We sell radio-control and robotics parts online to builders of quarter-scale cars, aircraft and robot arms. We need a giant digital servo with metal gears under our own label; most returns in this class are stripped gears and burnt motors.

1. On 6 V it gives 30 kg cm (2.94 N m) for short moves, holds 1.0 N m lastingly, and turns 60 degrees in 0.20 s unloaded.
2. It turns 90 degrees each way on command. If position feedback fails, it stops mechanically within 105 degrees.
3. At full torque the linkage may pull 118 N sideways at the output's end.
4. It drops into existing trays: opening 61 x 30 mm, with a lead notch 9 mm wide and 8 mm deep at the output end, and four M4 screws on 72.4 x 18.8 mm. The output axis lies 15.3 mm from the pattern's centre. There is 46 mm of room below the tray's face and 20 mm above.
5. It takes 25-tooth, 5.9 mm horns with an M2.5 screw.
6. It plugs into a three-way 2.54 mm receiver socket, 4.8 to 6 V, good for 3 A lasting and 5 A briefly.
7. Mass is at most 180 g.
8. It survives a one-minute stall. Owners can change a gear with a screwdriver, without a press.
9. It works outdoors in dust and light spray, not under water.
10. We expect 20,000 a year at a factory cost of about 20 euros.
11. The maker is a small-gear and plastics shop. Its case tools must open straight, without sliding cores. Assembly is by hand, so motor and position sensor must fit one way only.

**Design reasoning**

**What the ratings ask of the train**

Sixty degrees in 0.20 s is 50 rpm. The tray's opening leaves room for a motor about 24 mm across, and an ordinary brushed ferrite motor of 24.4 x 27 mm runs at 13,200 rpm on 6 V. That allows a ratio of up to 264:1. A brushless or coreless motor would run cooler, but the 20 euro aim rules it out.

The motor stalls at 20.5 mN m and 5.2 A, which is more than the plug's 5 A. I hold it to 4.2 A, where it gives about 16.4 mN m. Through 261:1 at an estimated 77% efficiency that makes 3.3 N m. The rating is still reached at 69%. Stall at 3.3 N m is the load case for gears and stops.

**Four meshes in a 29 mm case**

The room under the roof is about 26 mm wide, and this sets the largest wheel. The last mesh carries the most, so it gets module 0.7: 12 teeth into 35, with a wheel 25.5 mm over its tips and about 0.3 mm from each wall. Two further meshes would then need 9.5:1 each. Even with an 11-tooth pinion of module 0.4, that is a 104-tooth wheel of 42 mm. Three further meshes fit: 11:57 and 13:59 at module 0.4, and 10:38 at module 0.6. The total is 261:1.

The motor stands upright at the end away from the output. Laid on its side it would save only 2.6 mm of height and would need a right-angle mesh.

The train folds back and forth between two axes. The first and third gears share a pin in the middle of the case; the second turns almost above the motor. Its pin can't stand beside the motor pinion: it would have to move out to 19.1 mm from the case's centre, and its wheel would reach 31.1 mm, past the inside of the end wall at 28.3 mm. So a small tower on the deck covers the motor pinion and carries the pin. The second wheel is hat-shaped and fits over the tower.

**Teeth that don't come back stripped**

At stall the last mesh bears 3.3 / 0.01225 = 270 N, and at the rated 2.94 N m it bears 240 N. At the rating I estimate about 1,200 MPa on the flanks of the last two meshes, still to be tested. Brass can't take that, so the third wheel and output gear are C45 steel with induction-hardened teeth. The first two wheels carry far less and stay in brass, which is quick to cut and helps the cost. But at 16.4 x 5.18 / 2.6 = 33 N I estimate about 700 MPa on the second wheel's flanks, which is too much for brass to bear often, so that wheel must become steel too unless a test shows that it lasts. The pinions that turn with the first three wheels are case-hardened 16MnCr5, since each of their teeth works about three to five times as often as one of the wheel it drives. The motor pinion bears only 16.4 / 2.2 = 7.5 N and stays in brass.

All gears are turned and hobbed. Each compound gear is a pinion pressed into a wheel, because a hob can't cut a small pinion close against a large wheel. The first two pinions have knurled stubs. The third wheel's bore is hardened, so it and its pinion's stub are ground to 0.04 mm of interference.

The compound gears run on hardened 3 mm pins. Brass bushes hold the middle pin at both ends and the tower pin at the roof, and spread the load into the plastic.

**An output that takes a side pull**

With 118 N at the spline's end and 240 / cos 20° = 255 N of total tooth force at the rating, the upper support sees 118 x 27.85 / 18.5 + 255 x 10.35 / 18.5 = 320 N. Plain bushes would be cheaper, but any wear there shows at once as slack in the horn. I use two 7 x 14 x 3.5 mm ball bearings, 18.5 mm apart, with a static rating of 510 N.

The shaft is turned from brass and pressed into the steel gear. In one piece it would be cut from 26 mm steel bar over 32 mm of length, most of it chips. The weakest section is the spline's root, 5.3 mm with a 2.5 mm threaded hole: 16 x 3,300 x 5.3 / (3.14 x (5.3⁴ - 2.5⁴)) = 120 MPa in shear at stall, which half-hard brass carries once, but not endlessly.

A hardened pin in the output gear meets two lugs in the top case at 95 degrees each way. At stall it presses with 3.3 / 0.0085 = 390 N, so the lugs are solid behind the pin.

**Three mouldings with straight-opening tools**

An aluminium middle would shed more heat, but it adds machining that the price can't carry. All three layers are PA6-GF30. The middle one has a deck: motor, potentiometer and board go in from below, gears from above. The top one carries the flanges, the upper bearing and the stops.

Walls have 0.5 degrees of draft. The lead's notch lies half in the middle case and half in the cover, so neither tool needs a sliding core. Stepped lips locate the layers, and four 2.2 x 40 mm screws from below clamp them.

**Sensing, current and wires**

A magnetic sensor would not wear, but a 5 kilohm potentiometer is cheaper and fits under the deck on the output's axis. A small acetal coupler turns it; its sprung jaws take up play.

One board fills the floor and is soldered straight to the motor's tags. Three short wires rise to the potentiometer, and none crosses the moving joint. After 2 s of stall the controller drops to 1.4 A. The winding has 6 / 5.2 = 1.15 ohm, so the heat falls from 20 W to 2.3 W. A thermistor cuts the motor at 85 C. The remaining 1.4 A gives about 1.0 N m, since some 0.2 A goes into the motor's own friction.

The three lead wires leave through a rubber boot, which the case screws squeeze in its notch.

**Building it, and opening it again**

Bushes, outer bearing rings and gear pairs are pressed first, and the tower pin is slipped into its tower. The motor goes under the deck, where a peg enters an odd hole in its face; the potentiometer has a peg of its own. Both are screwed down. Board and lead follow, then the middle pin, first gear, shim ring and second gear. The output slides into the lower bearing, which guides the coupler onto the potentiometer. The third gear comes last. Then the middle case's two lips get a bead of thick, silicone-free sealing grease that stays put at 85 C, and top case, cover and screws close it.

The journals are 0.01 mm under the inner rings' bores, so top case and output lift off by hand. An owner removes four screws and exchanges a gear as a ready-pressed pair. A sachet of the sealing grease comes with each spare set.

The motor pinion's spare is a complete middle case, with motor, pinion, potentiometer, board and lead already in it. The owner moves the other gears, the middle pin, the shim ring, the output, top case and cover over to it. Push-on contacts would let the motor be changed alone, but there is only 0.4 mm between motor and board and 1.1 mm under the board, so they would make every case deeper.

**Check against the brief**

- Short torque: 3.3 N m calculated at 77% efficiency; to be tested.
- Lasting torque: 0.99 N m calculated at 1.4 A, and about 0.2% less for each degree that the ferrite magnet warms. Unless the gears' friction makes up for it, the current limit must rise and the heat be worked out again; to be tested hot.
- Speed: 13,200 / 261 = 50.6 rpm, or 0.198 s for 60 degrees, before the start from rest and the drag of gears and shaft ring, which probably use up the margin. A faster motor is then needed, and costs torque; to be tested.
- Travel: 90 degrees commanded, and 95 at the stops as drawn. A full-speed run into a stop may dent the lug by an estimated 0.4 mm, or 3 degrees; that it then holds within 105 is to be tested.
- Side pull: met once at 2.94 N m, not shown for repeated pulls. The bearings see 320 N and 170 N in the worst direction, against 510 N, and the spline's root, with a section modulus of 13.9 mm³, bends at 118 x 4.3 / 13.9 = 37 MPa. With the 106 MPa of shear at that torque this makes √(37² + 3 x 106²) = 190 MPa, against a yield of about 300 MPa for half-hard brass. Over many reversals it bears only about 140 MPa, less at the flutes' notches, so the shaft must become steel unless such loads prove rare enough.
- Tray: met. The body is 60.4 x 29.4 mm at its widest, with 41.5 mm below the tray's face and 17.4 mm above. The boot stands 6.5 mm out from the wall and stays within the 8 mm notch.
- Horn: met, 25 teeth, 5.9 mm, M2.5.
- Plug: the socket's pitch is met. The limits of 4.2 A and 1.4 A lie within its ratings, but they depend on the controller's program; to be tested with it, at 4.8 V too.
- Mass: about 160 g estimated; to be weighed.
- One-minute stall: to be tested.
- Gear change without a press: met. The three compound gears and the output come as ready-pressed sets. The motor pinion is pressed on a motor that is soldered to the board, so it comes with the complete middle case, and the same four screws are all that an owner undoes. This is much the dearest spare, and it discards a board and potentiometer that may still be good.
- Dust and spray: to be tested. A rubber ring seals the shaft and the boot seals the lead, but the seams are plain lips without gaskets, which I left out for cost. Their faces are under 1 mm wide, too narrow for a gasket's groove, so sealing grease, which isn't in the build list yet, is to fill both seams. It squeezes out as the lips close, so the gears keep their end play, but it adds to the cost and must be renewed after each gear change.
- Cost: not costed; parts and hand assembly must be, at 20,000 a year, before tools are ordered. The plastic case, brushed motor, potentiometer and brass fast wheels serve it.
- Straight-opening case tools, and motor and sensor one way only: met, by the split lead notch and the two pegs.

Two other weak spots remain. The brass spline is softer than a steel one, and the lips' play of 0.08 mm a side can tilt the shaft by 0.25 degrees in its bearings. These usually allow at most 0.17, so the top case must fit closer or be located by pegs.

design.py (build123d, millimetres) builds the pieces and their assembly, and ends with product, the parts list, where each made piece names the folder of its shop programs. Its other words: bodies: what moves as one, the first standing still; joins: how the copies of a body hold; joints: a tree, each at 0 in the pose drawn; stops: copies that meet at the end of a range; couples: gears, screws, belts and cables; cables: drawn only; order: each copy with the way it comes from, and how far; show: about six seconds of the product at work; yearly: how many are made in a year; spec: the ratings, loads, sizes and flows of such a product; drives: what moves each axis; tools: tool points with their payload. Part 1 of 2:

FILE: design.py
"""Giant digital metal-gear servo, 30 kg cm. The case lies along y, its lead at -y; the origin is the middle of its underside."""
import functools
import math
from collections import namedtuple

from build123d import *


# Case, all three layers
LENGTH, WIDTH, CORNER_R = 60, 29, 1.3
LOWER_SEAM, UPPER_SEAM, SEAM_EDGE = 6.4, 36.3, 0.15
DRAFT = 0.5
WALL, TOP_WALL, INSIDE_R = 1.7, 1.4, 0.45
RIM, LIP_H, LIP_PLAY, LEAD_IN = 0.85, 1, 0.08, 0.3  # stepped lip at each seam
SCREW_INSET, SCREW_L, SCREW_SEAT = 3, 40, 3.8  # four case screws from below
SCREW_D, SCREW_PILOT, SCREW_CLEAR, SCREW_HEAD_D, SCREW_HEAD_H = 2.2, 1.8, 2.5, 4.2, 1.83  # ST2.2
SCREW_X, SCREW_Y = WIDTH / 2 - SCREW_INSET, LENGTH / 2 - SCREW_INSET

# Top case
FLANGE_Z, FLANGE_T, SPAN, FLANGE_EDGE = 41.5, 3.8, 78, 0.35
MOUNT_X, MOUNT_Y, MOUNT_D, MOUNT_SLOT = 9.4, 36.2, 4.8, 3.2
RIB_X, RIB_W, RIB_H, RIB_L, RIB_R = 3.1, 2.2, 1.1, 4.6, 0.7
ROOF_Z, ROOF_EDGE = 51.8, 0.7
LEAD_SLOPE_Y, LEAD_EAVE_Z, FAR_SLOPE_Y, FAR_EAVE_Z = -22.8, 48.7, 17.5, 48.2
PANEL_Z, PANEL_W, PANEL_FROM, PANEL_TO, PANEL_SLOPE = 52.4, 27, -26.6, 21.1, 53
GROOVE_Y, GROOVE_W, GROOVE_DEEP = -3, 0.8, 0.5
LABEL_Y, LABEL_W, LABEL_L, LABEL_R, LABEL_DEEP = 11.4, 23.6, 14.2, 2, 0.2
DOME_D, DOME_H = 4.2, 0.8
DIMPLE_Y, DIMPLE_D, DIMPLE_DEEP = 7, 2.2, 0.3
BOSS_FOOT, BOSS_TOP, BOSS_Z, BOSS_HOLE = 13.6, 8.6, 54.9, 6.3
ROOF_T, TOP_POST_R, SEAT_WALL, ROOF_RIB_T = 1.8, 2.3, 1.5, 1.1
LUG_X, LUG_L, LUG_GAP, LUG_Z = 7, 10, 0.5, 44.7  # stop lugs on side wall and roof, which run on round wheel 3 as buttresses
LUG_CORE_X, LUG_CORE_BACK, LUG_CORE = 12, 4.5, (5.4, 1.8)  # cored along the wall, so that they are solid behind the stop pin

# Bottom cover
RELIEF, RELIEF_H = 4.5, 1.6
FLOOR_T, COVER_POST_R = 1.5, 3.2

# Gear train: four greased spur meshes, 261:1
# At 2.94 N m the last two meshes bear 1200 MPa on their flanks, so their wheels are steel with hardened teeth; the first two are brass.
SHIFT, LAST_SHIFT, BACKLASH = 0.4, 0.3, 0.02
FAST_BACKLASH = 0.06  # wheel 1's teeth are thinner, since the motor's pilot has play in the deck
Gear = namedtuple("Gear", "module teeth shift backlash pressure", defaults=[BACKLASH, 20])
CENTRE_PLAY = 0.03  # added to each centre distance, for the moulded seats' scatter
MOTOR_PINION, WHEEL_1 = Gear(0.4, 11, SHIFT), Gear(0.4, 57, -SHIFT, FAST_BACKLASH)
PINION_1, WHEEL_2 = Gear(0.4, 13, SHIFT), Gear(0.4, 59, -SHIFT)
PINION_2, WHEEL_3 = Gear(0.6, 10, SHIFT), Gear(0.6, 38, -SHIFT)
PINION_3, OUTPUT_WHEEL = Gear(0.7, 12, LAST_SHIFT), Gear(0.7, 35, -LAST_SHIFT)
MESHES = [(OUTPUT_WHEEL, PINION_3), (WHEEL_3, PINION_2), (WHEEL_2, PINION_1), (WHEEL_1, MOTOR_PINION)]
CENTRES = [wheel.module * (wheel.teeth + pinion.teeth) / 2 + CENTRE_PLAY for wheel, pinion in MESHES]
RATIOS = [wheel.teeth / pinion.teeth for wheel, pinion in MESHES]
OUTPUT_Y = -15.3
MIDDLE_Y = OUTPUT_Y + CENTRES[0]
TOWER_Y = MIDDLE_Y + CENTRES[1]
MOTOR_Y = MIDDLE_Y + CENTRES[3]
FACE_1, FACE_2, FACE_3, FACE_4 = 1.6, 2, 2.5, 5  # wheels' widths
END_PLAY, EDGE = 0.3, 0.2  # over each stack of gears, which scatters by 0.26; broken edges
FAST_GAP, GEAR_GAP = 0.9, 0.8  # over wheel 1, and between the other gears, each resting on its thrust face
FILM = 0.02  # grease on a thrust face
WHEEL_1_Z = 33.6
WHEEL_2_Z = WHEEL_1_Z + FACE_1 + FAST_GAP
PINION_3_Z = OUTPUT_Z = WHEEL_2_Z + FACE_2 + GEAR_GAP
PINION_1_L = PINION_3_Z - WHEEL_1_Z - FILM
WHEEL_3_Z = OUTPUT_Z + FACE_4 + GEAR_GAP
TRAIN_TOP = WHEEL_3_Z + FACE_3
HAT_D, HAT_BORE, HAT_H, HAT_CROWN = 13.6, 11.4, WHEEL_3_Z - GEAR_GAP - WHEEL_2_Z, 2.5  # wheel 2 covers the tower
PINION_2_Z = WHEEL_2_Z + HAT_H - HAT_CROWN
PINION_2_L, PINION_3_L = TRAIN_TOP - PINION_2_Z, TRAIN_TOP - PINION_3_Z
STUB_1, STUB_2, STUB_3 = 4.4, 4.8, 6.9  # wheels' bores for the pinions' stubs
KNURL_PRESS = 0.08  # interference of all knurls except the motor shaft's; they are drawn plain at their crests
GROUND_PRESS = 0.04  # wheel 3's bore is too hard for a knurl, so bore and stub are ground to this interference
PIN_PRESS = 0.02  # interference of the stop pin
PIN_D, MIDDLE_PIN_L, TOWER_PIN_L, STOP_PIN_L = 3, 18, 12, 8
PIN_BORE = 3.04  # the gears run on the pins; the bore leaves room for the stub, which closes as its wheel is pressed on
BUSH_BORE, TOWER_BORE = 3.01, 3.03  # the pins slip into bushes and tower
BUSH_D, BUSH_L = 5, 2  # knurled outside
PIN_RELIEF_D, PIN_RELIEF_H = 3.4, 0.5  # room for a pin's end over a roof bush
SHIM_D, SHIM_T = 6, 0.5  # DIN 988 ring, gear 2's thrust face on the tower
DECK_BUSH_Z, ROOF_BUSH_Z, SHIM_Z = WHEEL_1_Z - FILM - BUSH_L, TRAIN_TOP + END_PLAY, PINION_2_Z - FILM - SHIM_T
TOWER_PIN_Z = DECK_BUSH_Z + MIDDLE_PIN_L - TOWER_PIN_L

# Middle case
DECK_Z, DECK_T = 30.8, 2
DECK_TOP = DECK_Z + DECK_T
COLUMN_R, COLUMN_BORE = 2.9, 3.2
PARTITION_Y, PARTITION_T, MOTOR_PLAY, PILOT_PLAY = 4.8, 1.1, 0.5, 0.1
RIB_Y, FOOT_W, FOOT_L = -10.5, 1.1, 2.6  # two ribs and the partition's ends stand on the board as feet
TONGUE_L, TONGUE_H = 1.2, 1.4  # under each foot, in a notch of the board
FOOT_X = WIDTH / 2 - WALL - EDGE
FEET_Y = (RIB_Y, PARTITION_Y - PARTITION_T / 2)
DECK_RIB_T, BUSH_BOSS_D, WELL_FLOOR_T = 1.2, 7.8, 1.7
TOWER_D, TOWER_TIP_D, TOWER_ROOM_Z, TOWER_ROOF_T, TOWER_GAP = 10.6, 6, 36.2, 1.5, 0.2

# Output: a brass shaft in a steel gear, between a bearing in the deck and one in the roof
SPLINE_TEETH, SPLINE_D, SPLINE_ROOT_D, SPLINE_Z, SPLINE_TOP = 25, 5.9, 5.3, 54.6, 58.9  # 25T servo horn spline: 90 degree V flutes, teeth half a pitch thick at 5.65
SHANK_FILLET = 1  # where the plain shank, which carries the shaft ring, leaves the journal
HORN_THREAD, HORN_THREAD_L = 2.5, 5  # M2.5 horn screw
# Bearings 687, static rating 510 N: with 118 N on the horn at 2.94 N m the upper bears 320 N and the lower 170 N
BEARING_BORE, BEARING_D, BEARING_W, BEARING_LAND, BEARING_LIP = 7, 14, 3.5, 8.9, 12.4
BALL_D, BALL_PLAY = 2, 0.01
SEAT_PRESS, JOURNAL_PLAY = 0.04, 0.01  # the outer rings are pressed into the cases, and the journals slip into the inner rings
JOURNAL_D = BEARING_BORE - JOURNAL_PLAY
LOWER_BEARING_Z, UPPER_BEARING_Z = DECK_TOP - BEARING_W, ROOF_BUSH_Z + LEAD_IN
HUB_D, HUB_Z = 8.2, UPPER_BEARING_Z - END_PLAY  # shoulders for the inner rings; the end play keeps the case screws' load off the balls
SEAT_D, SEAT_FLAT, FLAT_PRESS = 10, 4.2, 0.02  # the gear's knurled seat, its flat from the axis, and the flat's interference
FLANGE_D, FLANGE_H = 11.6, 1.5  # the gear is pressed down onto it
DRIVE_D, DRIVE_FLAT, DRIVE_L = 4, 1.4, 2.5  # stub for the coupler
SHAFT_Z = LOWER_BEARING_Z - DRIVE_L
RING_BORE, RING_CORD, RING_SEAT_D, RING_SEAT_TOP = 5.6, 1.2, 7.8, 53.6  # O-ring, squeezed 19%
COUPLER_D, JAW_D, JAW_L, JAW_SLIT = 6.4, 5.2, 3.5, 1  # it passes through the lower bearing
COUPLER_PRESS, JAW_GRIP = 0.1, 0.15  # pressed on the stub; its sprung jaws slide onto the potentiometer's shaft without play
JAW_NOSE, JAW_TAPER = 0.4, 3  # the jaws bear only this far from their end, and open toward their root
COUPLER_Z, COUPLER_GAP = SHAFT_Z - JAW_L, 0.4  # free under the coupler and over the potentiometer's shaft
STOP_R, STOP_ANGLE = 8.5, 95

# Motor: 6 V, 13,200 rpm, 20.5 mN m and 5.2 A at stall
MOTOR_D, MOTOR_L, MOTOR_CAP, MOTOR_BOSS_D, MOTOR_BOSS_H = 24.4, 27, 3, 6.4, 1.5
MOTOR_SHAFT_D, MOTOR_KNURL_D, MOTOR_SHAFT_L, MOTOR_PINION_L = 2, 2.04, 5, 2.6
MOTOR_SCREW_X, MOTOR_SCREW_D, MOTOR_SCREW_L = 8.5, 2.5, 5  # set with thread lock
MOTOR_KEY_Y, MOTOR_KEY_D, KEY_H = 8.5, 2, 1.2  # an odd hole in its face takes a peg of the deck, so that it fits one way only
TAG_X, TAG_W, TAG_T, TAG_L = 8, 2, 0.4, 2

# Potentiometer
POT_Z = COUPLER_Z - COUPLER_GAP - WELL_FLOOR_T
POT_D, POT_H, POT_PILOT_D, POT_PILOT_H, POT_SHAFT_D, POT_FLAT = 13, 5, 5, 1.5, 3, 0.8  # the flat is measured from the axis
POT_EAR_X, POT_EAR_T, POT_SCREW_L, POT_BOSS_D = 9, 0.8, 6.5, 4.6
POT_KEY_Y, POT_KEY_D = 4.7, 1.5  # a peg on its face, so that it fits one way only
POT_LUG_PITCH, POT_LUG_L, POT_LUG_DROP = 2.5, 3, 4
SHAFT_PLAY = 0.1  # inside motor and potentiometer

# Board, boot and lead
BOARD_Z, BOARD_T, BOARD_W, BOARD_L, BOARD_NOTCH_R, BOARD_HOLE = 2.6, 0.8, 25, 56, 3.6, 7.4
BOARD_TOP = BOARD_Z + BOARD_T
PIP_X, PIP_D, PIP_TIP_D = 10.4, 2, 1  # pips in the cover press the board against the feet
LEAD_PADS, LEAD_HOLE = [(x, -21.6) for x in (-2.6, 0, 2.6)], 1  # ground, supply, signal
POT_PADS, POT_HOLE = [(x, -22.4) for x in (9.9, 8.1, 6.3)], 0.7  # 3.3 V, wiper, ground
TAG_SLOT = (1, 2.5)  # plated; a tag may stand 0.2 off its place
COLLAR, COLLAR_L, NOSE_ROOT, NOSE_TIP, NOSE_L = (7.2, 3.9), 2.1, (6.2, 3.2), (5.7, 2.9), 4.4
WAIST, WAIST_SQUEEZE, BOOT_FLANGE_L = (6, 3), 0.3, 1.2  # the case screws clamp the waist in its notch
BOOT_Y = -LENGTH / 2 - (UPPER_SEAM - LOWER_SEAM - FLANGE_Z + UPPER_SEAM) * math.tan(math.radians(DRAFT))
WAIST_L = -BOOT_Y - LENGTH / 2 + WALL
PINCH_H, PINCH_W, PINCH_PITCH, PINCH_COUNT = 0.25, 0.9, 1.1, 4  # ribs in the passage, within waist and collar, bite into the wires
WIRE_D, WIRE_GRIP, TWIST_PITCH, TWIST_START, LEAD_LEAN = 1.4, 0.1, 28, 14, 1.5
LOOP_Y, LOOP_R, PLUG_X = -100, 38, 14.5
PLUG_W, PLUG_L, PLUG_T, PLUG_PITCH = 7.9, 14, 2.6, 2.54  # JR servo plug
POT_WIRE_D, POT_LOOP_R = 0.9, 4.5  # a loop lets the board come out on its wires

LOW = (Align.CENTER, Align.CENTER, Align.MIN)
HIGH = (Align.CENTER, Align.CENTER, Align.MAX)
SLOPE = math.tan(math.radians(DRAFT))
SCREWS = [(x, y) for y in (-SCREW_Y, SCREW_Y) for x in (-SCREW_X, SCREW_X)]


def up(z):
    return Plane.XY.offset(z)


def down(z):
    return Plane((0, 0, z), (-1, 0, 0), (0, 0, -1))


def plan(plane, inset=0.0):
    """The case's outline, moved in by inset."""
    with BuildSketch(plane) as sketch:
        RectangleRounded(WIDTH - 2 * inset, LENGTH - 2 * inset, max(CORNER_R - inset, 0.6))
    return sketch.sketch


def corner_posts(radius):
    """Posts round the four screws, joined fully to the corners."""
    with BuildSketch() as sketch:
        with GridLocations(2 * (SCREW_X + SCREW_INSET), 2 * (SCREW_Y + SCREW_INSET), 2, 2):
            RectangleRounded(2 * (SCREW_INSET + radius), 2 * (SCREW_INSET + radius), radius)
    return sketch.sketch


def room_plan(plane, wall, post_r):
    """The room between the walls and the corner posts."""
    with BuildSketch(plane) as sketch:
        Rectangle(WIDTH - 2 * wall, LENGTH - 2 * wall)
        add(corner_posts(post_r), mode=Mode.SUBTRACT)
        fillet([v for v in sketch.vertices() if math.isclose(abs(v.X), WIDTH / 2 - wall) or math.isclose(abs(v.Y), LENGTH / 2 - wall)], 0.8)
    return sketch.sketch


def drafted(sketch, plane, height, end_r=0.0):
    """A sketch raised from its plane, with draft on every wall, and its far end rounded by end_r."""
    with BuildPart() as body:
        for face in sketch.faces():
            prism = Solid.extrude(face, plane.z_dir * height)
            prism = prism.draft([f for f in prism.faces() if abs(f.normal_at().Z) < 0.5], plane, DRAFT)
            add(prism.fillet(end_r, prism.faces().sort_by(Axis(plane.origin, plane.z_dir))[-1].edges()) if end_r else prism)
    return body.part


def side_view(points):
    """A closed outline of (y, z) points."""
    with BuildSketch(Plane.YZ) as sketch:
        Polygon(*points, align=None)
    return sketch.sketch


def turned(profile):
    """A round body from its half section of (diameter, z) points."""
    with BuildPart() as body:
        with BuildSketch(Plane.XZ):
            Polygon(*[(d / 2, z) for d, z in profile], align=None)
        revolve(axis=Axis.Z)
    return body.part


def socket(diameter, depth, slope=0.0):
    """A blind hole with a lead-in, from z = 0 upward."""
    return turned([(0, 0), (diameter + 2 * LEAD_IN, 0), (diameter, LEAD_IN), (diameter - 2 * slope * depth, depth), (0, depth)])


def peg(diameter, height):
    """A pin with a lead-in, from z = 0 upward."""
    return turned([(0, 0), (diameter, 0), (diameter, height - LEAD_IN), (diameter - 2 * LEAD_IN, height), (0, height)])


def d_section(diameter, flat, z=0.0):
    """A circle at height z with a flat toward -y, that far from the axis."""
    with BuildSketch(up(z)) as sketch:
        Circle(diameter / 2)
        with Locations((0, -flat)):
            Rectangle(diameter, diameter, align=(Align.CENTER, Align.MAX), mode=Mode.SUBTRACT)
    return sketch.sketch


def lens(diameter, height):
    """A shallow spherical cap that stands on z = 0."""
    with BuildPart() as cap:
        with BuildSketch(Plane.XZ):
            with BuildLine():
                TangentArc((0, height), (diameter / 2, 0), tangent=(1, 0))
                Polyline((diameter / 2, 0), (0, 0), (0, height))
            make_face()
        revolve(axis=Axis.Z)
    return cap.part


def roof_line(drop=0.0):
    """The top case from the side; with drop, the underside of its roof."""
    end = LENGTH / 2
    return side_view([(-end, 0), (end, 0), (end, FAR_EAVE_Z - drop), (FAR_SLOPE_Y, ROOF_Z - drop), (LEAD_SLOPE_Y, ROOF_Z - drop), (-end, LEAD_EAVE_Z - drop)])


def flange_rib():
    """A rounded rib that leaves the end wall at y = 0 and runs out into the flange's face, z = 0."""
    with BuildPart() as rib:
        with BuildSketch(Plane.YZ):
            with BuildLine():
                crest = TangentArc((0, RIB_H), (RIB_L, 0), tangent=(1, 0))
                Polyline(crest @ 1, crest @ 1 + (crest % 1) * 2 * RIB_R, (RIB_L, -2 * RIB_H), (-RIB_R, -2 * RIB_H), (-RIB_R, RIB_H), crest @ 0)
            make_face()
        extrude(amount=RIB_W / 2, both=True)
        fillet([e for e in rib.edges() if abs(e.center().X) > RIB_R and e.center().Z > -RIB_H / 2 and e.center().Y > -RIB_R * 0.9], RIB_R)
    return rib.part


def flange_plate():
    """Both mounting flanges, with their open holes and ribs."""
    with BuildSketch(up(FLANGE_Z)) as outline:
        Rectangle(WIDTH, SPAN)
        with GridLocations(2 * MOUNT_X, 2 * MOUNT_Y, 2, 2):
            Circle(MOUNT_D / 2, mode=Mode.SUBTRACT)
        with GridLocations(2 * MOUNT_X, SPAN, 2, 2):
            Rectangle(MOUNT_SLOT, SPAN - 2 * MOUNT_Y, mode=Mode.SUBTRACT)
        fillet([v for v in outline.vertices() if abs(v.Y) > MOUNT_Y], FLANGE_EDGE + 0.1)
    with BuildPart() as plate:
        add(drafted(outline.sketch, up(FLANGE_Z), FLANGE_T, FLANGE_EDGE))
        with Locations((0, 0, FLANGE_Z + FLANGE_T)), PolarLocations(0, 2), Locations((-RIB_X, LENGTH / 2), (RIB_X, LENGTH / 2)):
            add(flange_rib())
        with BuildSketch(Plane.YZ):  # coves against the end walls
            with Locations((0, FLANGE_Z + FLANGE_T)):
                Rectangle(LENGTH + 2 * FLANGE_EDGE - 0.1, FLANGE_EDGE, align=(Align.CENTER, Align.MIN))
                with Locations((0, FLANGE_EDGE)), GridLocations(LENGTH + 2 * FLANGE_EDGE - 0.1, 0, 2, 1):
                    Circle(FLANGE_EDGE, mode=Mode.SUBTRACT)
        extrude(amount=WIDTH / 2 - CORNER_R, both=True)
    return plate.part


@functools.cache
def top_skin():
    """The top case's outside; the mould parts at the flanges' underside."""
    with BuildPart() as skin:
        extrude(plan(up(FLANGE_Z)), ROOF_Z - FLANGE_Z, taper=DRAFT)
        extrude(roof_line(), WIDTH, both=True, mode=Mode.INTERSECT)
        roof = [f for f in skin.faces() if f.normal_at().Z > 0.5]
        fillet([e for f in roof for e in f.edges() if sum(e in g.edges() for g in roof) == 1], ROOF_EDGE)
        extrude(plan(down(FLANGE_Z)), FLANGE_Z - UPPER_SEAM, taper=DRAFT)
        add(flange_plate())
        # raised panel with its sloping ends
        foot = LEAD_EAVE_Z + 0.2
        run = (PANEL_Z - foot) / math.tan(math.radians(PANEL_SLOPE))
        extrude(side_view([(PANEL_FROM - run, foot - 1), (PANEL_TO + run, foot - 1), (PANEL_TO + run, foot), (PANEL_TO, PANEL_Z), (PANEL_FROM, PANEL_Z), (PANEL_FROM - run, foot)]), PANEL_W / 2, both=True)
        with BuildSketch(down(PANEL_Z)):
            with Locations((0, GROOVE_Y)):
                Rectangle(WIDTH, GROOVE_W)
        extrude(amount=GROOVE_DEEP, taper=10, mode=Mode.SUBTRACT)
        with BuildSketch(down(PANEL_Z)):
            with Locations((0, LABEL_Y)):
                RectangleRounded(LABEL_W, LABEL_L, LABEL_R)
        extrude(amount=LABEL_DEEP, taper=20, mode=Mode.SUBTRACT)
        with Locations((0, MIDDLE_Y, PANEL_Z)):
            add(lens(DOME_D, DOME_H))
        with Locations(Location((0, DIMPLE_Y, PANEL_Z - LABEL_DEEP), (180, 0, 0))):
            add(lens(DIMPLE_D, DIMPLE_DEEP), mode=Mode.SUBTRACT)
        with Locations((0, OUTPUT_Y, PANEL_Z)):
            Cone(BOSS_FOOT / 2, BOSS_TOP / 2, BOSS_Z - PANEL_Z, align=LOW)
        fillet(skin.faces().sort_by(Axis.Z)[-1].edges(), FLANGE_EDGE)
    return skin.part


@functools.cache
def top_room():
    """The gear room under the roof, with the seats, posts and stop lugs left standing."""
    ceiling = PANEL_Z - ROOF_T
    stop = math.radians(STOP_ANGLE - 90)
    lug_face = OUTPUT_Y + STOP_R * math.sin(stop) + PIN_D / 2
    seat_top = UPPER_BEARING_Z + BEARING_W
    with BuildPart() as room:
        add(drafted(room_plan(up(UPPER_SEAM + LIP_H), TOP_WALL, TOP_POST_R), up(UPPER_SEAM + LIP_H), ceiling - UPPER_SEAM))
        extrude(roof_line(ROOF_Z - ceiling + 0.4), WIDTH, both=True, mode=Mode.INTERSECT)
        vault = [f for f in room.faces() if f.normal_at().Z > 0.5]
        fillet([e for f in vault for e in f.edges() if sum(e in g.edges() for g in vault) == 1], INSIDE_R)
        extrude(plan(up(UPPER_SEAM), RIM), LIP_H)
        # bosses for the upper bearing and the two bushes
        with Locations((0, OUTPUT_Y, UPPER_BEARING_Z)):
            Cylinder(BEARING_D / 2 + SEAT_WALL, BEARING_W, align=LOW, mode=Mode.SUBTRACT)
        with Locations(*[(0, y, ROOF_BUSH_Z + EDGE) for y in (MIDDLE_Y, TOWER_Y)]):
            Cylinder(BUSH_BOSS_D / 2, ROOF_T + BUSH_L, align=LOW, mode=Mode.SUBTRACT)
        # ribs tie the bosses to each other and to the side walls
        with BuildSketch(down(ceiling)):
            with Locations((0, OUTPUT_Y)):
                Rectangle(ROOF_RIB_T, TOWER_Y - OUTPUT_Y, align=(Align.CENTER, Align.MIN))
            with Locations((0, MIDDLE_Y)):
                Rectangle(WIDTH - TOP_WALL, ROOF_RIB_T)
        extrude(amount=ceiling - UPPER_BEARING_Z - LEAD_IN, taper=DRAFT, mode=Mode.SUBTRACT)
        # stop lugs: a cored block on each side wall
        lug_w = WIDTH / 2 - TOP_WALL / 2 - LUG_X
        with BuildSketch(down(ceiling)) as lugs:
            with Locations((0, lug_face + LUG_L / 2 - SLOPE * (ceiling - LUG_Z))), GridLocations(2 * LUG_X + lug_w, 0, 2, 1):
                RectangleRounded(lug_w, LUG_L, INSIDE_R)
            with Locations((0, MIDDLE_Y)):
                Circle(tip_d(WHEEL_3) / 2 + LUG_GAP, mode=Mode.SUBTRACT)
            with Locations((0, lug_face + LUG_CORE_BACK)), GridLocations(2 * LUG_CORE_X, 0, 2, 1):
                SlotOverall(*LUG_CORE, rotation=90, mode=Mode.SUBTRACT)
        add(drafted(lugs.sketch, down(ceiling), ceiling - LUG_Z), mode=Mode.SUBTRACT)
        with Locations((0, OUTPUT_Y)):
            mouth = UPPER_BEARING_Z
            add(turned([(0, mouth), (BEARING_D + 2 * LEAD_IN, mouth), (BEARING_D - SEAT_PRESS, mouth + LEAD_IN), (BEARING_D - SEAT_PRESS, seat_top), (BEARING_LIP, seat_top),
                        (RING_SEAT_D + 2 * LEAD_IN, seat_top + 2 * LEAD_IN), (RING_SEAT_D, seat_top + 3 * LEAD_IN), (RING_SEAT_D, RING_SEAT_TOP), (BOSS_HOLE, RING_SEAT_TOP),
                        (BOSS_HOLE, BOSS_Z), (0, BOSS_Z)]))
        with Locations(*[(0, y, ROOF_BUSH_Z + EDGE) for y in (MIDDLE_Y, TOWER_Y)]):
            add(socket(BUSH_D, BUSH_L - EDGE))
            Cylinder(PIN_RELIEF_D / 2, BUSH_L - EDGE + PIN_RELIEF_H, align=LOW)
        with Locations(*[(x, y, UPPER_SEAM + LIP_H) for x, y in SCREWS]):
            add(socket(SCREW_PILOT, FAR_EAVE_Z - 1 - UPPER_SEAM - LIP_H, SLOPE))
    return room.part


def make_top_case():
    with BuildPart() as case:
        add(top_skin())
        add(top_room(), mode=Mode.SUBTRACT)
    return case.part


def boot_notch():
    with BuildPart() as notch:
        with Locations((0, -LENGTH / 2, LOWER_SEAM)):
            Box(WAIST[0], 2 * WALL + 1, WAIST[1] - WAIST_SQUEEZE)
    return notch.part


@functools.cache
def middle_room():
    """Motor pocket and electronics bay under the deck, and the holes that are cored from below."""
    mouth = LOWER_SEAM - LIP_H
    pocket_r = MOTOR_D / 2 + MOTOR_PLAY
    with BuildSketch() as partition:
        with Locations((0, PARTITION_Y)):
            Rectangle(WIDTH, PARTITION_T, align=(Align.CENTER, Align.MAX))
        with Locations((0, MOTOR_Y)):
            Circle(pocket_r + PARTITION_T)
            Circle(pocket_r, mode=Mode.SUBTRACT)
        with Locations((0, PARTITION_Y)):
            Rectangle(2 * WIDTH, LENGTH, align=(Align.CENTER, Align.MIN), mode=Mode.SUBTRACT)
        fillet([v for v in partition.vertices() if 1 < abs(v.X) < pocket_r], 2 * PARTITION_T)
    with BuildSketch(up(mouth)) as bays:
        add(room_plan(Plane.XY, WALL, COLUMN_R))
        add(partition.sketch, mode=Mode.SUBTRACT)
        with Locations((0, RIB_Y)), GridLocations(2 * FOOT_X, 0, 2, 1):
            Rectangle(2 * FOOT_L, FOOT_W, mode=Mode.SUBTRACT)
    with BuildSketch(up(mouth)) as bores:  # the case screws' ways end square, on the holes through the deck
        with Locations(*SCREWS):
            Circle(COLUMN_BORE / 2)
    with BuildSketch(down(DECK_Z)) as well:  # holds the lower bearing above and the potentiometer below, and is braced to three walls
        with Locations((0, OUTPUT_Y)):
            Circle(BEARING_D / 2 + SEAT_WALL)
            with GridLocations(2 * POT_EAR_X, 0, 2, 1):
                Circle(POT_BOSS_D / 2)
            Rectangle(WIDTH - WALL, DECK_RIB_T)
            Rectangle(DECK_RIB_T, (LENGTH - WALL) / 2 + OUTPUT_Y, align=(Align.CENTER, Align.MAX))
    with BuildPart() as room:
        add(drafted(bays.sketch, up(mouth), DECK_Z - mouth, INSIDE_R))
        add(drafted(bores.sketch, up(mouth), DECK_Z - mouth))
        add(drafted(well.sketch, down(DECK_Z), DECK_Z - POT_Z), mode=Mode.SUBTRACT)
        add(boot_notch())
        with Locations((0, MOTOR_Y, DECK_Z)):
            add(socket(MOTOR_BOSS_D + PILOT_PLAY, TOWER_ROOM_Z - DECK_Z))
            with GridLocations(2 * MOTOR_SCREW_X, 0, 2, 1):
                Cylinder((MOTOR_SCREW_D + 0.3) / 2, DECK_T, align=LOW)
            with Locations(Location((0, MOTOR_KEY_Y), (180, 0, 0))):
                add(peg(MOTOR_KEY_D - PILOT_PLAY, KEY_H), mode=Mode.SUBTRACT)
        with Locations((0, OUTPUT_Y, POT_Z)):
            add(socket(POT_PILOT_D + PILOT_PLAY, WELL_FLOOR_T))
            with Locations((0, POT_KEY_Y)):
                add(socket(POT_KEY_D + PILOT_PLAY, WELL_FLOOR_T))
            with GridLocations(2 * POT_EAR_X, 0, 2, 1):
                add(socket(SCREW_PILOT, DECK_Z - POT_Z, SLOPE))
    return room.part


def board_foot():
    """It stands on the board, z = 0, and its tongue goes down through the board's notch; x = 0 is its side toward the wall."""
    with BuildPart() as foot:
        with BuildSketch():
            SlotOverall(2 * TONGUE_L, FOOT_W)
            split(bisect_by=Plane.YZ, keep=Keep.BOTTOM)
        extrude(amount=-TONGUE_H)
        chamfer(foot.faces().sort_by(Axis.Z)[0].edges(), LEAD_IN)
        Box(FOOT_L, FOOT_W, LOWER_SEAM - LIP_H - BOARD_TOP, align=(Align.MAX, Align.CENTER, Align.MIN))
    return foot.part


def make_middle_case():
    rim_z = UPPER_SEAM + LIP_H - LIP_PLAY
    tower_roof = TOWER_ROOM_Z + TOWER_ROOF_T
    tower_top = SHIM_Z
    with BuildPart() as tower:  # carries gear 2's pin over the motor pinion, and is open toward wheel 1
        with Locations((0, TOWER_Y)):
            add(turned([(0, DECK_TOP), (TOWER_D, DECK_TOP), (TOWER_D - 0.2, tower_roof), (TOWER_TIP_D + 2, tower_roof), (TOWER_TIP_D, tower_top), (0, tower_top)]))
        with Locations((0, MIDDLE_Y, DECK_TOP)):
            Cone(tip_d(WHEEL_1) / 2 + TOWER_GAP, tip_d(WHEEL_1) / 2 + TOWER_GAP + SLOPE * (tower_top - DECK_TOP), tower_top - DECK_TOP, align=LOW, mode=Mode.SUBTRACT)
        with Locations(Location((0, TOWER_Y, tower_top), (180, 0, 0))):
            add(socket(TOWER_BORE, tower_top - TOWER_PIN_Z), mode=Mode.SUBTRACT)
    with BuildPart() as case:
        extrude(plan(up(LOWER_SEAM), BOOT_Y + LENGTH / 2), UPPER_SEAM - LOWER_SEAM, taper=DRAFT)
        chamfer(case.faces().sort_by(Axis.Z)[-1].edges(), SEAM_EDGE)
        # lips
        extrude(plan(up(UPPER_SEAM), RIM + LIP_PLAY), rim_z - UPPER_SEAM)
        chamfer(case.faces().sort_by(Axis.Z)[-1].edges(), EDGE)
        extrude(plan(down(LOWER_SEAM), RIM + LIP_PLAY), LIP_H)
        chamfer(case.faces().sort_by(Axis.Z)[0].edges(), EDGE)
        # the sunken gear deck
        add(drafted(room_plan(down(rim_z), WALL, COLUMN_R), down(rim_z), rim_z - DECK_TOP, INSIDE_R), mode=Mode.SUBTRACT)
        add(tower.part)
        with Locations((0, MIDDLE_Y, DECK_TOP)):
            Cylinder(BUSH_BOSS_D / 2, DECK_BUSH_Z + BUSH_L - EDGE - DECK_TOP, align=LOW)
        with Locations(Location((0, MIDDLE_Y, DECK_BUSH_Z + BUSH_L - EDGE), (180, 0, 0))):
            add(socket(BUSH_D, BUSH_L - EDGE), mode=Mode.SUBTRACT)
        add(middle_room(), mode=Mode.SUBTRACT)
        with Locations(*[(x, y, DECK_Z) for x, y in SCREWS]):
            Cone(SCREW_CLEAR / 2, SCREW_CLEAR / 2 + 0.06, rim_z - DECK_Z, align=LOW, mode=Mode.SUBTRACT)
        # seat of the lower bearing, and the coupler's room under it
        seat_d, floor = BEARING_D - SEAT_PRESS, POT_Z + WELL_FLOOR_T
        with Locations((0, OUTPUT_Y)):
            add(turned([(0, floor), (BEARING_LIP - 1, floor), (BEARING_LIP - EDGE, floor + INSIDE_R), (BEARING_LIP, LOWER_BEARING_Z), (seat_d, LOWER_BEARING_Z),
                        (seat_d, DECK_TOP - LEAD_IN), (BEARING_D + 2 * LEAD_IN, DECK_TOP), (0, DECK_TOP)]), mode=Mode.SUBTRACT)
        with Locations(*[(0, y, BOARD_TOP) for y in FEET_Y]), PolarLocations(FOOT_X, 2):
            add(board_foot())
    return case.part


@functools.cache
def cover_room():
    """The inside of the bottom cover, with the board's pips left standing."""
    step_z = LOWER_SEAM - LIP_H - LIP_PLAY
    with BuildPart() as room:
        add(drafted(room_plan(down(step_z), WALL, COVER_POST_R), down(step_z), step_z - FLOOR_T, INSIDE_R))
        extrude(plan(down(LOWER_SEAM), RIM), LOWER_SEAM - step_z)
        loft([room_plan(up(step_z - LEAD_IN), WALL + EDGE, COVER_POST_R + EDGE), room_plan(up(step_z), WALL - LEAD_IN, COVER_POST_R - LEAD_IN)])  # lead-in for the board
        with Locations(*[(x, y, FLOOR_T) for x in (-PIP_X, PIP_X) for y in FEET_Y]):
            Cone(PIP_D / 2, PIP_TIP_D / 2, BOARD_Z - FLOOR_T, align=LOW, mode=Mode.SUBTRACT)
        add(boot_notch())
        with Locations(*[(x, y, SCREW_SEAT) for x, y in SCREWS]):
            Cylinder(SCREW_CLEAR / 2, step_z - SCREW_SEAT, align=LOW)
    return room.part


def make_bottom_cover():
    with BuildPart() as cover:
        extrude(plan(down(LOWER_SEAM)), LOWER_SEAM, taper=DRAFT)
        fillet(cover.faces().sort_by(Axis.Z)[0].edges(), FLANGE_EDGE)
        with GridLocations(WIDTH, LENGTH, 2, 2):
            Box(2 * RELIEF, 2 * RELIEF, RELIEF_H, align=LOW, mode=Mode.SUBTRACT)
        with Locations(*SCREWS):
            Cylinder(SCREW_HEAD_D / 2 + 0.1, SCREW_SEAT, align=LOW, mode=Mode.SUBTRACT)
        add(cover_room(), mode=Mode.SUBTRACT)
    return cover.part


def boot_passage(more=0.0):
    """The flat hole that grips the three wires."""
    with BuildPart() as passage:
        with BuildSketch(Plane.XZ.offset(-WAIST_L - BOOT_FLANGE_L - more)):
            SlotOverall(3 * WIRE_D - WIRE_GRIP, WIRE_D - WIRE_GRIP)
        extrude(amount=BOOT_FLANGE_L + WAIST_L + COLLAR_L + NOSE_L + more)
        with BuildSketch(Plane.YZ):
            with PolarLocations((WIRE_D - WIRE_GRIP - PINCH_H) / 2, 2, start_angle=90), GridLocations(0, PINCH_PITCH, 1, PINCH_COUNT):
                Trapezoid(PINCH_W, PINCH_H, 45, rotation=90)
        extrude(amount=2 * WIRE_D, both=True, mode=Mode.SUBTRACT)
    return passage.part


def make_boot():
    """Strain relief; y = 0 is the wall's outside."""
    with BuildPart() as boot:
        with BuildSketch(Plane.XZ):
            RectangleRounded(*COLLAR, 0.4)
        extrude(amount=COLLAR_L)
        fillet(boot.faces().sort_by(Axis.Y)[0].edges(), 0.3)
        for size, out in ((NOSE_ROOT, COLLAR_L), (NOSE_TIP, COLLAR_L + NOSE_L)):
            with BuildSketch(Plane.XZ.offset(out)):
                RectangleRounded(*size, 0.5)
        loft()
        Box(WAIST[0], WAIST_L, WAIST[1], align=(Align.CENTER, Align.MIN, Align.CENTER))
        with BuildSketch(Plane.XZ.offset(-WAIST_L)):
            RectangleRounded(*COLLAR, 0.4)
        extrude(amount=-BOOT_FLANGE_L)
        add(boot_passage(), mode=Mode.SUBTRACT)
    return boot.part


def tip_d(gear):
    return gear.module * (gear.teeth + 2 + 2 * gear.shift)


def root_d(gear):
    return gear.module * (gear.teeth - 2.5 + 2 * gear.shift)


def flanks(gear):
    """Each involute tooth's two flanks as points from root to tip; the first tooth points along +x."""
    angle = math.radians(gear.pressure)
    base = gear.module * gear.teeth * math.cos(angle) / 2
    involute = lambda a: math.tan(a) - a
    half = lambda r: (math.pi / 2 + 2 * gear.shift * math.tan(angle) - gear.backlash / gear.module) / gear.teeth + involute(angle) - involute(math.acos(min(base / r, 1)))
    root = root_d(gear) / 2
    foot = root + 0.4 * gear.module
    rounding = [(root, 0.28 * gear.module), (root + 0.12 * gear.module, 0.12 * gear.module)]  # the root's fillet: radius, and width added
    flank = [(r, half(r) + more / r) for r, more in rounding + [(foot + (tip_d(gear) / 2 - foot) * k / 3, 0) for k in range(4)]]
    at = lambda r, a: (r * math.cos(a), r * math.sin(a))
    return [[[at(r, math.tau * k / gear.teeth + side * a) for r, a in flank] for side in (-1, 1)] for k in range(gear.teeth)]


def toothed(gear, z=0.0):
    """A gear's outline at height z."""
    teeth = flanks(gear)
    edges = []
    for (rising, falling), (following, _) in zip(teeth, teeth[1:] + teeth[:1]):
        edges += [Edge.make_spline([Vector(p) for p in side]) for side in (rising, falling[::-1])]
        for a, b in ((Vector(rising[-1]), Vector(falling[-1])), (Vector(falling[0]), Vector(following[0]))):
            edges.append(Edge.make_three_point_arc(a, (a + b).normalized() * a.length, b))
    return Face(Wire(edges)).moved(Pos(0, 0, z))


def bore_with_lead(diameter, length):
    return turned([(0, 0), (diameter + 2 * EDGE, 0), (diameter, EDGE), (diameter, length - EDGE), (diameter + 2 * EDGE, length), (0, length)])


def pinion(gear, length, stub_d, stub_l, press=KNURL_PRESS):
    """A pinion with a straight-knurled or ground stub at z = 0, which is pressed into its wheel up to the teeth."""
    with BuildPart() as part:
        Cylinder((stub_d + press) / 2, stub_l, align=LOW)
        chamfer(part.faces().sort_by(Axis.Z)[0].edges(), EDGE)
        extrude(toothed(gear, stub_l), length - stub_l)
        add(bore_with_lead(PIN_BORE, length), mode=Mode.SUBTRACT)
    return part.part


def flat_wheel(gear, face, bore):
    with BuildPart() as part:
        extrude(toothed(gear), face)
        add(bore_with_lead(bore, face), mode=Mode.SUBTRACT)
    return part.part


def make_pinion_1():
    return pinion(PINION_1, PINION_1_L, STUB_1, FACE_1)


def make_pinion_2():
    return pinion(PINION_2, PINION_2_L, STUB_2, HAT_CROWN)


def make_pinion_3():
    return pinion(PINION_3, PINION_3_L, STUB_3, FACE_3, GROUND_PRESS)


def make_wheel_1():
    return flat_wheel(WHEEL_1, FACE_1, STUB_1)


def make_wheel_2():
    with BuildPart() as wheel:
        extrude(toothed(WHEEL_2), FACE_2)
        Cylinder(HAT_D / 2, HAT_H, align=LOW)
        chamfer(wheel.faces().sort_by(Axis.Z)[-1].edges(), LEAD_IN)
        add(socket(HAT_BORE, HAT_H - HAT_CROWN), mode=Mode.SUBTRACT)
        with Locations(Location((0, 0, HAT_H), (180, 0, 0))):
            add(socket(STUB_2, HAT_CROWN), mode=Mode.SUBTRACT)
    return wheel.part


def make_wheel_3():
    return flat_wheel(WHEEL_3, FACE_3, STUB_3)


def make_motor_pinion():
    with BuildPart() as part:
        extrude(toothed(MOTOR_PINION), MOTOR_PINION_L)
        add(bore_with_lead(MOTOR_SHAFT_D, MOTOR_PINION_L), mode=Mode.SUBTRACT)
    return part.part


def make_output_gear():
    """z = 0 is its underside; the flat in its bore faces the stop pin."""
    with BuildPart() as gear:
        extrude(toothed(OUTPUT_WHEEL), FACE_4)
        extrude(d_section(SEAT_D, SEAT_FLAT), FACE_4, mode=Mode.SUBTRACT)
        Cone(SEAT_D / 2 + LEAD_IN, SEAT_FLAT - EDGE, SEAT_D / 2 + LEAD_IN - SEAT_FLAT + EDGE, align=LOW, mode=Mode.SUBTRACT)
        with Locations((0, -STOP_R)):
            add(socket(PIN_D - PIN_PRESS, FACE_4), mode=Mode.SUBTRACT)
    return gear.part


def shaft_outline():
    """The output shaft's (diameter, height) from the stub's end up to the spline's; heights are those in the servo."""
    seat_d, seat_top, journal_top = SEAT_D + KNURL_PRESS, OUTPUT_Z + FACE_4, UPPER_BEARING_Z + BEARING_W
    return [(DRIVE_D - 2 * LEAD_IN, SHAFT_Z), (DRIVE_D, SHAFT_Z + LEAD_IN), (DRIVE_D, LOWER_BEARING_Z),
            (JOURNAL_D - 2 * LEAD_IN, LOWER_BEARING_Z), (JOURNAL_D, LOWER_BEARING_Z + LEAD_IN), (JOURNAL_D, DECK_TOP), (HUB_D, DECK_TOP), (HUB_D, OUTPUT_Z - FLANGE_H),
            (FLANGE_D, OUTPUT_Z - FLANGE_H), (FLANGE_D, OUTPUT_Z), (seat_d, OUTPUT_Z), (seat_d, seat_top - LEAD_IN), (seat_d - 2 * LEAD_IN, seat_top),
            (HUB_D, seat_top), (HUB_D, HUB_Z), (JOURNAL_D, HUB_Z), (JOURNAL_D, journal_top), (SPLINE_D, journal_top + (JOURNAL_D - SPLINE_D) / 2),
            (SPLINE_D, SPLINE_TOP - EDGE), (SPLINE_D - 2 * EDGE, SPLINE_TOP)]


def spline_flute():
    """A 90 degree V that opens toward +x, with its root along z, and runs out in a cone under z = 0."""
    deep = SPLINE_D - SPLINE_ROOT_D
    with BuildPart() as flute:
        with BuildSketch():
            Polygon((0, 0), (deep, -deep), (deep, deep), align=None)
        extrude(amount=SPLINE_TOP - SPLINE_Z)
        with BuildSketch():
            Polygon((0, 0), (deep, 0), (deep, deep), align=None)
        revolve(axis=Axis.X, revolution_arc=-180)
    return flute.part


def make_output_shaft():
    """Stub, journals, gear seat and spline; z = 0 is the stub's end, and both flats face -y."""
    outline = [(d, z - SHAFT_Z) for d, z in shaft_outline()]
    top, shank = outline[-1][1], outline[-3][1]
    with BuildPart() as shaft:
        add(turned([(0, 0), *outline, (0, top)]))
        fillet(shaft.edges().filter_by(GeomType.CIRCLE).filter_by_position(Axis.Z, shank - FILM, shank + FILM), SHANK_FILLET)
        with Locations((0, 0, SPLINE_Z - SHAFT_Z)), PolarLocations(SPLINE_ROOT_D / 2, SPLINE_TEETH, start_angle=-90):
            add(spline_flute(), mode=Mode.SUBTRACT)
        with Locations((0, 0, top)):
            Cylinder(HORN_THREAD / 2, HORN_THREAD_L, align=HIGH, mode=Mode.SUBTRACT)
        for flat, z, length in ((DRIVE_FLAT, 0, DRIVE_L), (SEAT_FLAT + FLAT_PRESS, OUTPUT_Z - SHAFT_Z, FACE_4)):
            with Locations((0, -flat, z)):
                Box(SEAT_D, SEAT_D, length, align=(Align.CENTER, Align.MAX, Align.MIN), mode=Mode.SUBTRACT)
    return shaft.part


def jaw_room(height, angle):
    """The room between the coupler's jaws, which opens by angle from their noses over height, up or down."""
    with BuildPart() as room:
        extrude(d_section(POT_SHAFT_D, POT_FLAT - JAW_GRIP, JAW_NOSE).moved(Pos(0, -JAW_GRIP / 2)), height)
        draft([f for f in room.faces() if abs(f.normal_at().Z) < 0.5], up(JAW_NOSE), -math.copysign(angle, height))
    return room.part


def make_coupler():
    """A sleeve with a D socket for the output shaft's stub, and two jaws for the potentiometer's D shaft; z = 0 is the jaws' end."""
    jaw_length = JAW_L - COUPLER_GAP
    with BuildPart() as coupler:
        add(turned([(0, 0), (JAW_D, 0), (JAW_D, JAW_L - 1), (COUPLER_D, JAW_L - COUPLER_GAP), (COUPLER_D, JAW_L + DRIVE_L), (0, JAW_L + DRIVE_L)]))
        add(jaw_room(-JAW_NOSE, 45), mode=Mode.SUBTRACT)
        add(jaw_room(JAW_L - JAW_NOSE, JAW_TAPER), mode=Mode.SUBTRACT)
        extrude(d_section(DRIVE_D - COUPLER_PRESS, DRIVE_FLAT - COUPLER_PRESS / 2, JAW_L), DRIVE_L, mode=Mode.SUBTRACT)
        chamfer(coupler.faces().sort_by(Axis.Z)[-1].inner_wires()[0].edges(), 2 * EDGE)
        Box(COUPLER_D + 1, JAW_SLIT, jaw_length, align=LOW, mode=Mode.SUBTRACT)
    return coupler.part


def make_bush():
    with BuildPart() as bush:
        Cylinder((BUSH_D + KNURL_PRESS) / 2, BUSH_L, align=LOW)
        chamfer(bush.edges().filter_by(GeomType.CIRCLE), EDGE)
        add(bore_with_lead(BUSH_BORE, BUSH_L), mode=Mode.SUBTRACT)
    return bush.part


def make_board():
    with BuildPart() as board:
        with BuildSketch():
            Rectangle(BOARD_W, BOARD_L)
            add(corner_posts(BOARD_NOTCH_R), mode=Mode.SUBTRACT)
            with Locations((0, MOTOR_Y)):
                Circle(BOARD_HOLE / 2, mode=Mode.SUBTRACT)
                with GridLocations(2 * TAG_X, 0, 2, 1):
                    SlotOverall(TAG_SLOT[1], TAG_SLOT[0], rotation=90, mode=Mode.SUBTRACT)
            with Locations(*[(0, y) for y in FEET_Y]), PolarLocations(FOOT_X, 2):  # notches for the tongues
                SlotOverall(2 * TONGUE_L + PILOT_PLAY, FOOT_W + PILOT_PLAY, mode=Mode.SUBTRACT)
            for pads, hole in ((LEAD_PADS, LEAD_HOLE), (POT_PADS, POT_HOLE)):
                with Locations(*pads):
                    Circle(hole / 2, mode=Mode.SUBTRACT)
        extrude(amount=BOARD_T)
    return board.part


# Bought pieces

def dowel(length):
    return turned([(0, 0), (PIN_D - 0.3, 0), (PIN_D, 0.5), (PIN_D, length - EDGE), (PIN_D - 2 * EDGE, length), (0, length)])


def make_middle_pin():
    return dowel(MIDDLE_PIN_L)


def make_tower_pin():
    return dowel(TOWER_PIN_L)


def make_stop_pin():
    return dowel(STOP_PIN_L)


def ball_track(more=0.0):
    """The ring that a bearing's balls sweep."""
    with BuildPart() as track:
        with Locations((0, 0, BEARING_W / 2)):
            Torus((BEARING_BORE + BEARING_D) / 4, BALL_D / 2 + more)
    return track.part


def make_bearing_inner_ring():
    with BuildPart() as ring:
        Cylinder(BEARING_LAND / 2, BEARING_W, align=LOW)
        add(bore_with_lead(BEARING_BORE, BEARING_W), mode=Mode.SUBTRACT)
        add(ball_track(BALL_PLAY), mode=Mode.SUBTRACT)
    return ring.part


def make_bearing_outer_ring():
    """The outer ring with the balls and their cage."""
    with BuildPart() as ring:
        Cylinder(BEARING_D / 2, BEARING_W, align=LOW)
        chamfer(ring.edges().filter_by(GeomType.CIRCLE), EDGE / 2)
        Cylinder((BEARING_BORE + BEARING_D - BEARING_LAND) / 2, BEARING_W, align=LOW, mode=Mode.SUBTRACT)
        add(ball_track())
    return ring.part


def make_shim_ring():
    with BuildPart() as ring:
        with BuildSketch():
            Circle(SHIM_D / 2)
            Circle(PIN_D / 2 + 0.03, mode=Mode.SUBTRACT)
        extrude(amount=SHIM_T)
    return ring.part


def make_shaft_ring():
    with BuildPart() as ring:
        Torus((RING_BORE + RING_CORD) / 2, RING_CORD / 2)
    return ring.part


def make_motor():
    """z = 0 is the can's front."""
    with BuildPart() as motor:
        Cylinder(MOTOR_D / 2, MOTOR_L - MOTOR_CAP, align=HIGH)
        fillet(motor.faces().sort_by(Axis.Z)[-1].edges(), 0.9)
        Cylinder(MOTOR_D / 2 - 0.4, MOTOR_L, align=HIGH)
        Cylinder(MOTOR_BOSS_D / 2, MOTOR_BOSS_H, align=LOW)
        Cylinder(MOTOR_SHAFT_D / 2 + 0.02, 2 * MOTOR_L - 2 * MOTOR_CAP, mode=Mode.SUBTRACT)
        with GridLocations(2 * MOTOR_SCREW_X, 0, 2, 1):
            Cylinder(MOTOR_SCREW_D / 2, MOTOR_SCREW_L, align=HIGH, mode=Mode.SUBTRACT)
        with Locations((0, MOTOR_KEY_Y)):
            Cylinder(MOTOR_KEY_D / 2, 2 * KEY_H, align=HIGH, mode=Mode.SUBTRACT)
        with Locations((0, 0, -MOTOR_L)):
            Cylinder(MOTOR_BOSS_D / 2, MOTOR_BOSS_H, align=HIGH)
            with GridLocations(2 * TAG_X, 0, 2, 1):
                Box(TAG_T, TAG_W, TAG_L, align=HIGH)
        chamfer(motor.edges().filter_by(Axis.X).group_by(Axis.Z)[0], 2 * EDGE)
    return motor.part


def make_motor_shaft():
    """Its end is knurled for the pinion."""
    inside, knurl = MOTOR_CAP - MOTOR_L + SHAFT_PLAY, MOTOR_SHAFT_L - MOTOR_PINION_L
    return turned([(0, inside), (MOTOR_SHAFT_D, inside), (MOTOR_SHAFT_D, knurl), (MOTOR_KNURL_D, knurl + EDGE), (MOTOR_KNURL_D, MOTOR_SHAFT_L - EDGE), (MOTOR_SHAFT_D - 2 * EDGE, MOTOR_SHAFT_L), (0, MOTOR_SHAFT_L)])


def make_potentiometer():
    """z = 0 is the face that lies against its seat."""
    with BuildPart() as pot:
        Cylinder(POT_D / 2, POT_H, align=HIGH)
        chamfer(pot.faces().sort_by(Axis.Z)[0].edges(), 0.5)
        with BuildSketch():
            SlotCenterToCenter(2 * POT_EAR_X, POT_BOSS_D)
            with GridLocations(2 * POT_EAR_X, 0, 2, 1):
                Circle(SCREW_CLEAR / 2, mode=Mode.SUBTRACT)
        extrude(amount=-POT_EAR_T)
        Cylinder(POT_PILOT_D / 2, POT_PILOT_H, align=LOW)
        Cylinder(POT_SHAFT_D / 2 + 0.02, 2 * POT_H - 2, mode=Mode.SUBTRACT)
        with Locations((0, POT_KEY_Y)):
            add(peg(POT_KEY_D, KEY_H))
        with Locations((0, POT_D / 2, -POT_LUG_DROP)), GridLocations(POT_LUG_PITCH, 0, 3, 1):
            Box(1.2, 2 * POT_LUG_L, TAG_T)
    return pot.part


def make_potentiometer_shaft():
    """Its flat faces -y at mid-travel."""
    inside, shoulder, top = 1 + SHAFT_PLAY - POT_H, COUPLER_Z - COUPLER_GAP - POT_Z, SHAFT_Z - COUPLER_GAP - POT_Z
    with BuildPart() as shaft:
        extrude(d_section(POT_SHAFT_D, POT_FLAT, shoulder), top - shoulder)
        chamfer(shaft.faces().sort_by(Axis.Z)[-1].edges(), LEAD_IN)
        with Locations((0, 0, inside)):
            Cylinder(POT_SHAFT_D / 2, shoulder - inside, align=LOW)
    return shaft.part

def pan_screw(d, length, head_d, head_h, point_d, point_l):
    """A pan head screw with a cross recess; its shank points to -z."""
    with BuildPart() as screw:
        add(turned([(0, -length), (point_d, -length), (d, point_l - length), (d, 0), (head_d, 0), (head_d, head_h / 2), (0.85 * head_d, 0.8 * head_h), (0.6 * head_d, head_h), (0, head_h)]))
        with BuildSketch(down(head_h)):
            Rectangle(d, d / 4)
            Rectangle(d / 4, d)
        extrude(amount=0.6 * head_h, mode=Mode.SUBTRACT)
    return screw.part


def make_case_screw():
    return pan_screw(SCREW_D, SCREW_L, SCREW_HEAD_D, SCREW_HEAD_H, 0.4, 1.76)


def make_potentiometer_screw():
    return pan_screw(SCREW_D, POT_SCREW_L, SCREW_HEAD_D, SCREW_HEAD_H, 0.4, 1.76)


def make_motor_screw():
    return pan_screw(MOTOR_SCREW_D, MOTOR_SCREW_L, 5, 2.1, 1.9, 0.3)


def make_plug():
    """Three crimped sockets in a housing with two keying bevels; the wires enter at y = 0 and it points to -y."""
    with BuildPart() as plug:
        Box(PLUG_W, PLUG_L, PLUG_T, align=(Align.CENTER, Align.MAX, Align.CENTER))
        chamfer(plug.edges().filter_by(Axis.Y).group_by(Axis.Z)[-1], 0.5)
        with GridLocations(PLUG_PITCH, 0, 3, 1):
            Box(1.7, 4, 1.7, mode=Mode.SUBTRACT)
        with Locations((0, -PLUG_L, 0)):
            with GridLocations(PLUG_PITCH, 0, 3, 1):
                Box(0.9, 12, 0.9, mode=Mode.SUBTRACT)
        with Locations((0, -PLUG_L / 2, PLUG_T / 2)):
            with GridLocations(PLUG_PITCH, 0, 3, 1):
                Box(1.5, 3.5, 0.6, mode=Mode.SUBTRACT)  # latch windows
    return plug.part


def meshed(turn, toward, wheel, pinion_gear):
    """How far a pinion is turned to mesh with a wheel that is turned by turn; toward is the way from wheel to pinion."""
    return (toward + 180 + (180 - (turn - toward) * wheel.teeth) / pinion_gear.teeth) % (360 / pinion_gear.teeth)


TURN_3 = meshed(0, 90, *MESHES[0])
TURN_2 = meshed(TURN_3, 90, *MESHES[1])
TURN_1 = meshed(TURN_2, -90, *MESHES[2])
TURN_MOTOR = meshed(TURN_1, 90, *MESHES[3])

BUNDLE_R = 0.6 * WIRE_D
NOSE_Y = BOOT_Y - COLLAR_L - NOSE_L
PLUG_AT = (PLUG_X, LOOP_Y + LOOP_R, PLUG_T / 2)


def lead_wire(k):
    """The way of wire k (ground, supply, signal) from its pad to its contact."""
    across = k - 1
    way = [["case", [*LEAD_PADS[k], BOARD_TOP], [0, -0.7, 0.7]],
           *(["case", [across * (WIRE_D - WIRE_GRIP / 2), y, LOWER_SEAM], [0, -1, 0]] for y in (BOOT_Y + WAIST_L + BOOT_FLANGE_L, NOSE_Y))]
    straight, arc, rest_z = NOSE_Y - LOOP_Y, 1.5 * math.pi * LOOP_R, BUNDLE_R + WIRE_D / 2
    length = straight + arc + LOOP_R - LEAD_LEAN - PLUG_X
    ease = lambda share: (1 - math.cos(math.pi * min(share, 1))) / 2

    def at(s):
        turn = min(max(s - straight, 0), arc) / LOOP_R
        side = Vector(math.cos(turn), math.sin(turn))
        centre = Vector(LOOP_R - LEAD_LEAN * ease(s / TWIST_START) - max(s - straight - arc, 0), max(NOSE_Y - s, LOOP_Y), LOWER_SEAM + (rest_z - LOWER_SEAM) * ease(1.5 * s / straight))
        twist = math.radians(150 + 120 * k - 360 * max(s - TWIST_START, 0) / TWIST_PITCH)
        return centre - side * LOOP_R + (side * math.cos(twist) + Vector(0, 0, math.sin(twist))) * BUNDLE_R

    step = TWIST_PITCH / 4
    way += [["case", [round(v, 2) for v in at(n * step)], [round(v, 3) for v in (at(n * step + 0.1) - at(n * step - 0.1)).normalized()]] for n in range(1, int(length / step))]
    return way + [["case", [PLUG_X - 2, PLUG_AT[1] + across * PLUG_PITCH, PLUG_AT[2]], [-1, 0, 0]]]


def pot_wire(k):
    """The way of wire k from its lug, round a loop of slack, to its pad."""
    lug, pad = Vector((1 - k) * POT_LUG_PITCH, OUTPUT_Y + POT_D / 2 + POT_LUG_L, POT_Z - POT_LUG_DROP), Vector(*POT_PADS[k], BOARD_TOP)
    loop = [(Vector((lug.X + pad.X) / 2, lug.Y + POT_LOOP_R, lug.Z - POT_LOOP_R), [0.5, 0, -1]),
            *((Vector(pad.X - 1, y, lug.Z - 2 * POT_LOOP_R), [0, -1, 0]) for y in (lug.Y, pad.Y + POT_LOOP_R))]
    return [["case", [round(v, 2) for v in point], way] for point, way in ((lug, [0, 1, 0]), *loop, (pad, [0, 0, -1]))]


if __name__ == "__main__":
    bush, inner_ring, outer_ring = make_bush(), make_bearing_inner_ring(), make_bearing_outer_ring()
    case_screw, pot_screw, motor_screw = make_case_screw(), make_potentiometer_screw(), make_motor_screw()
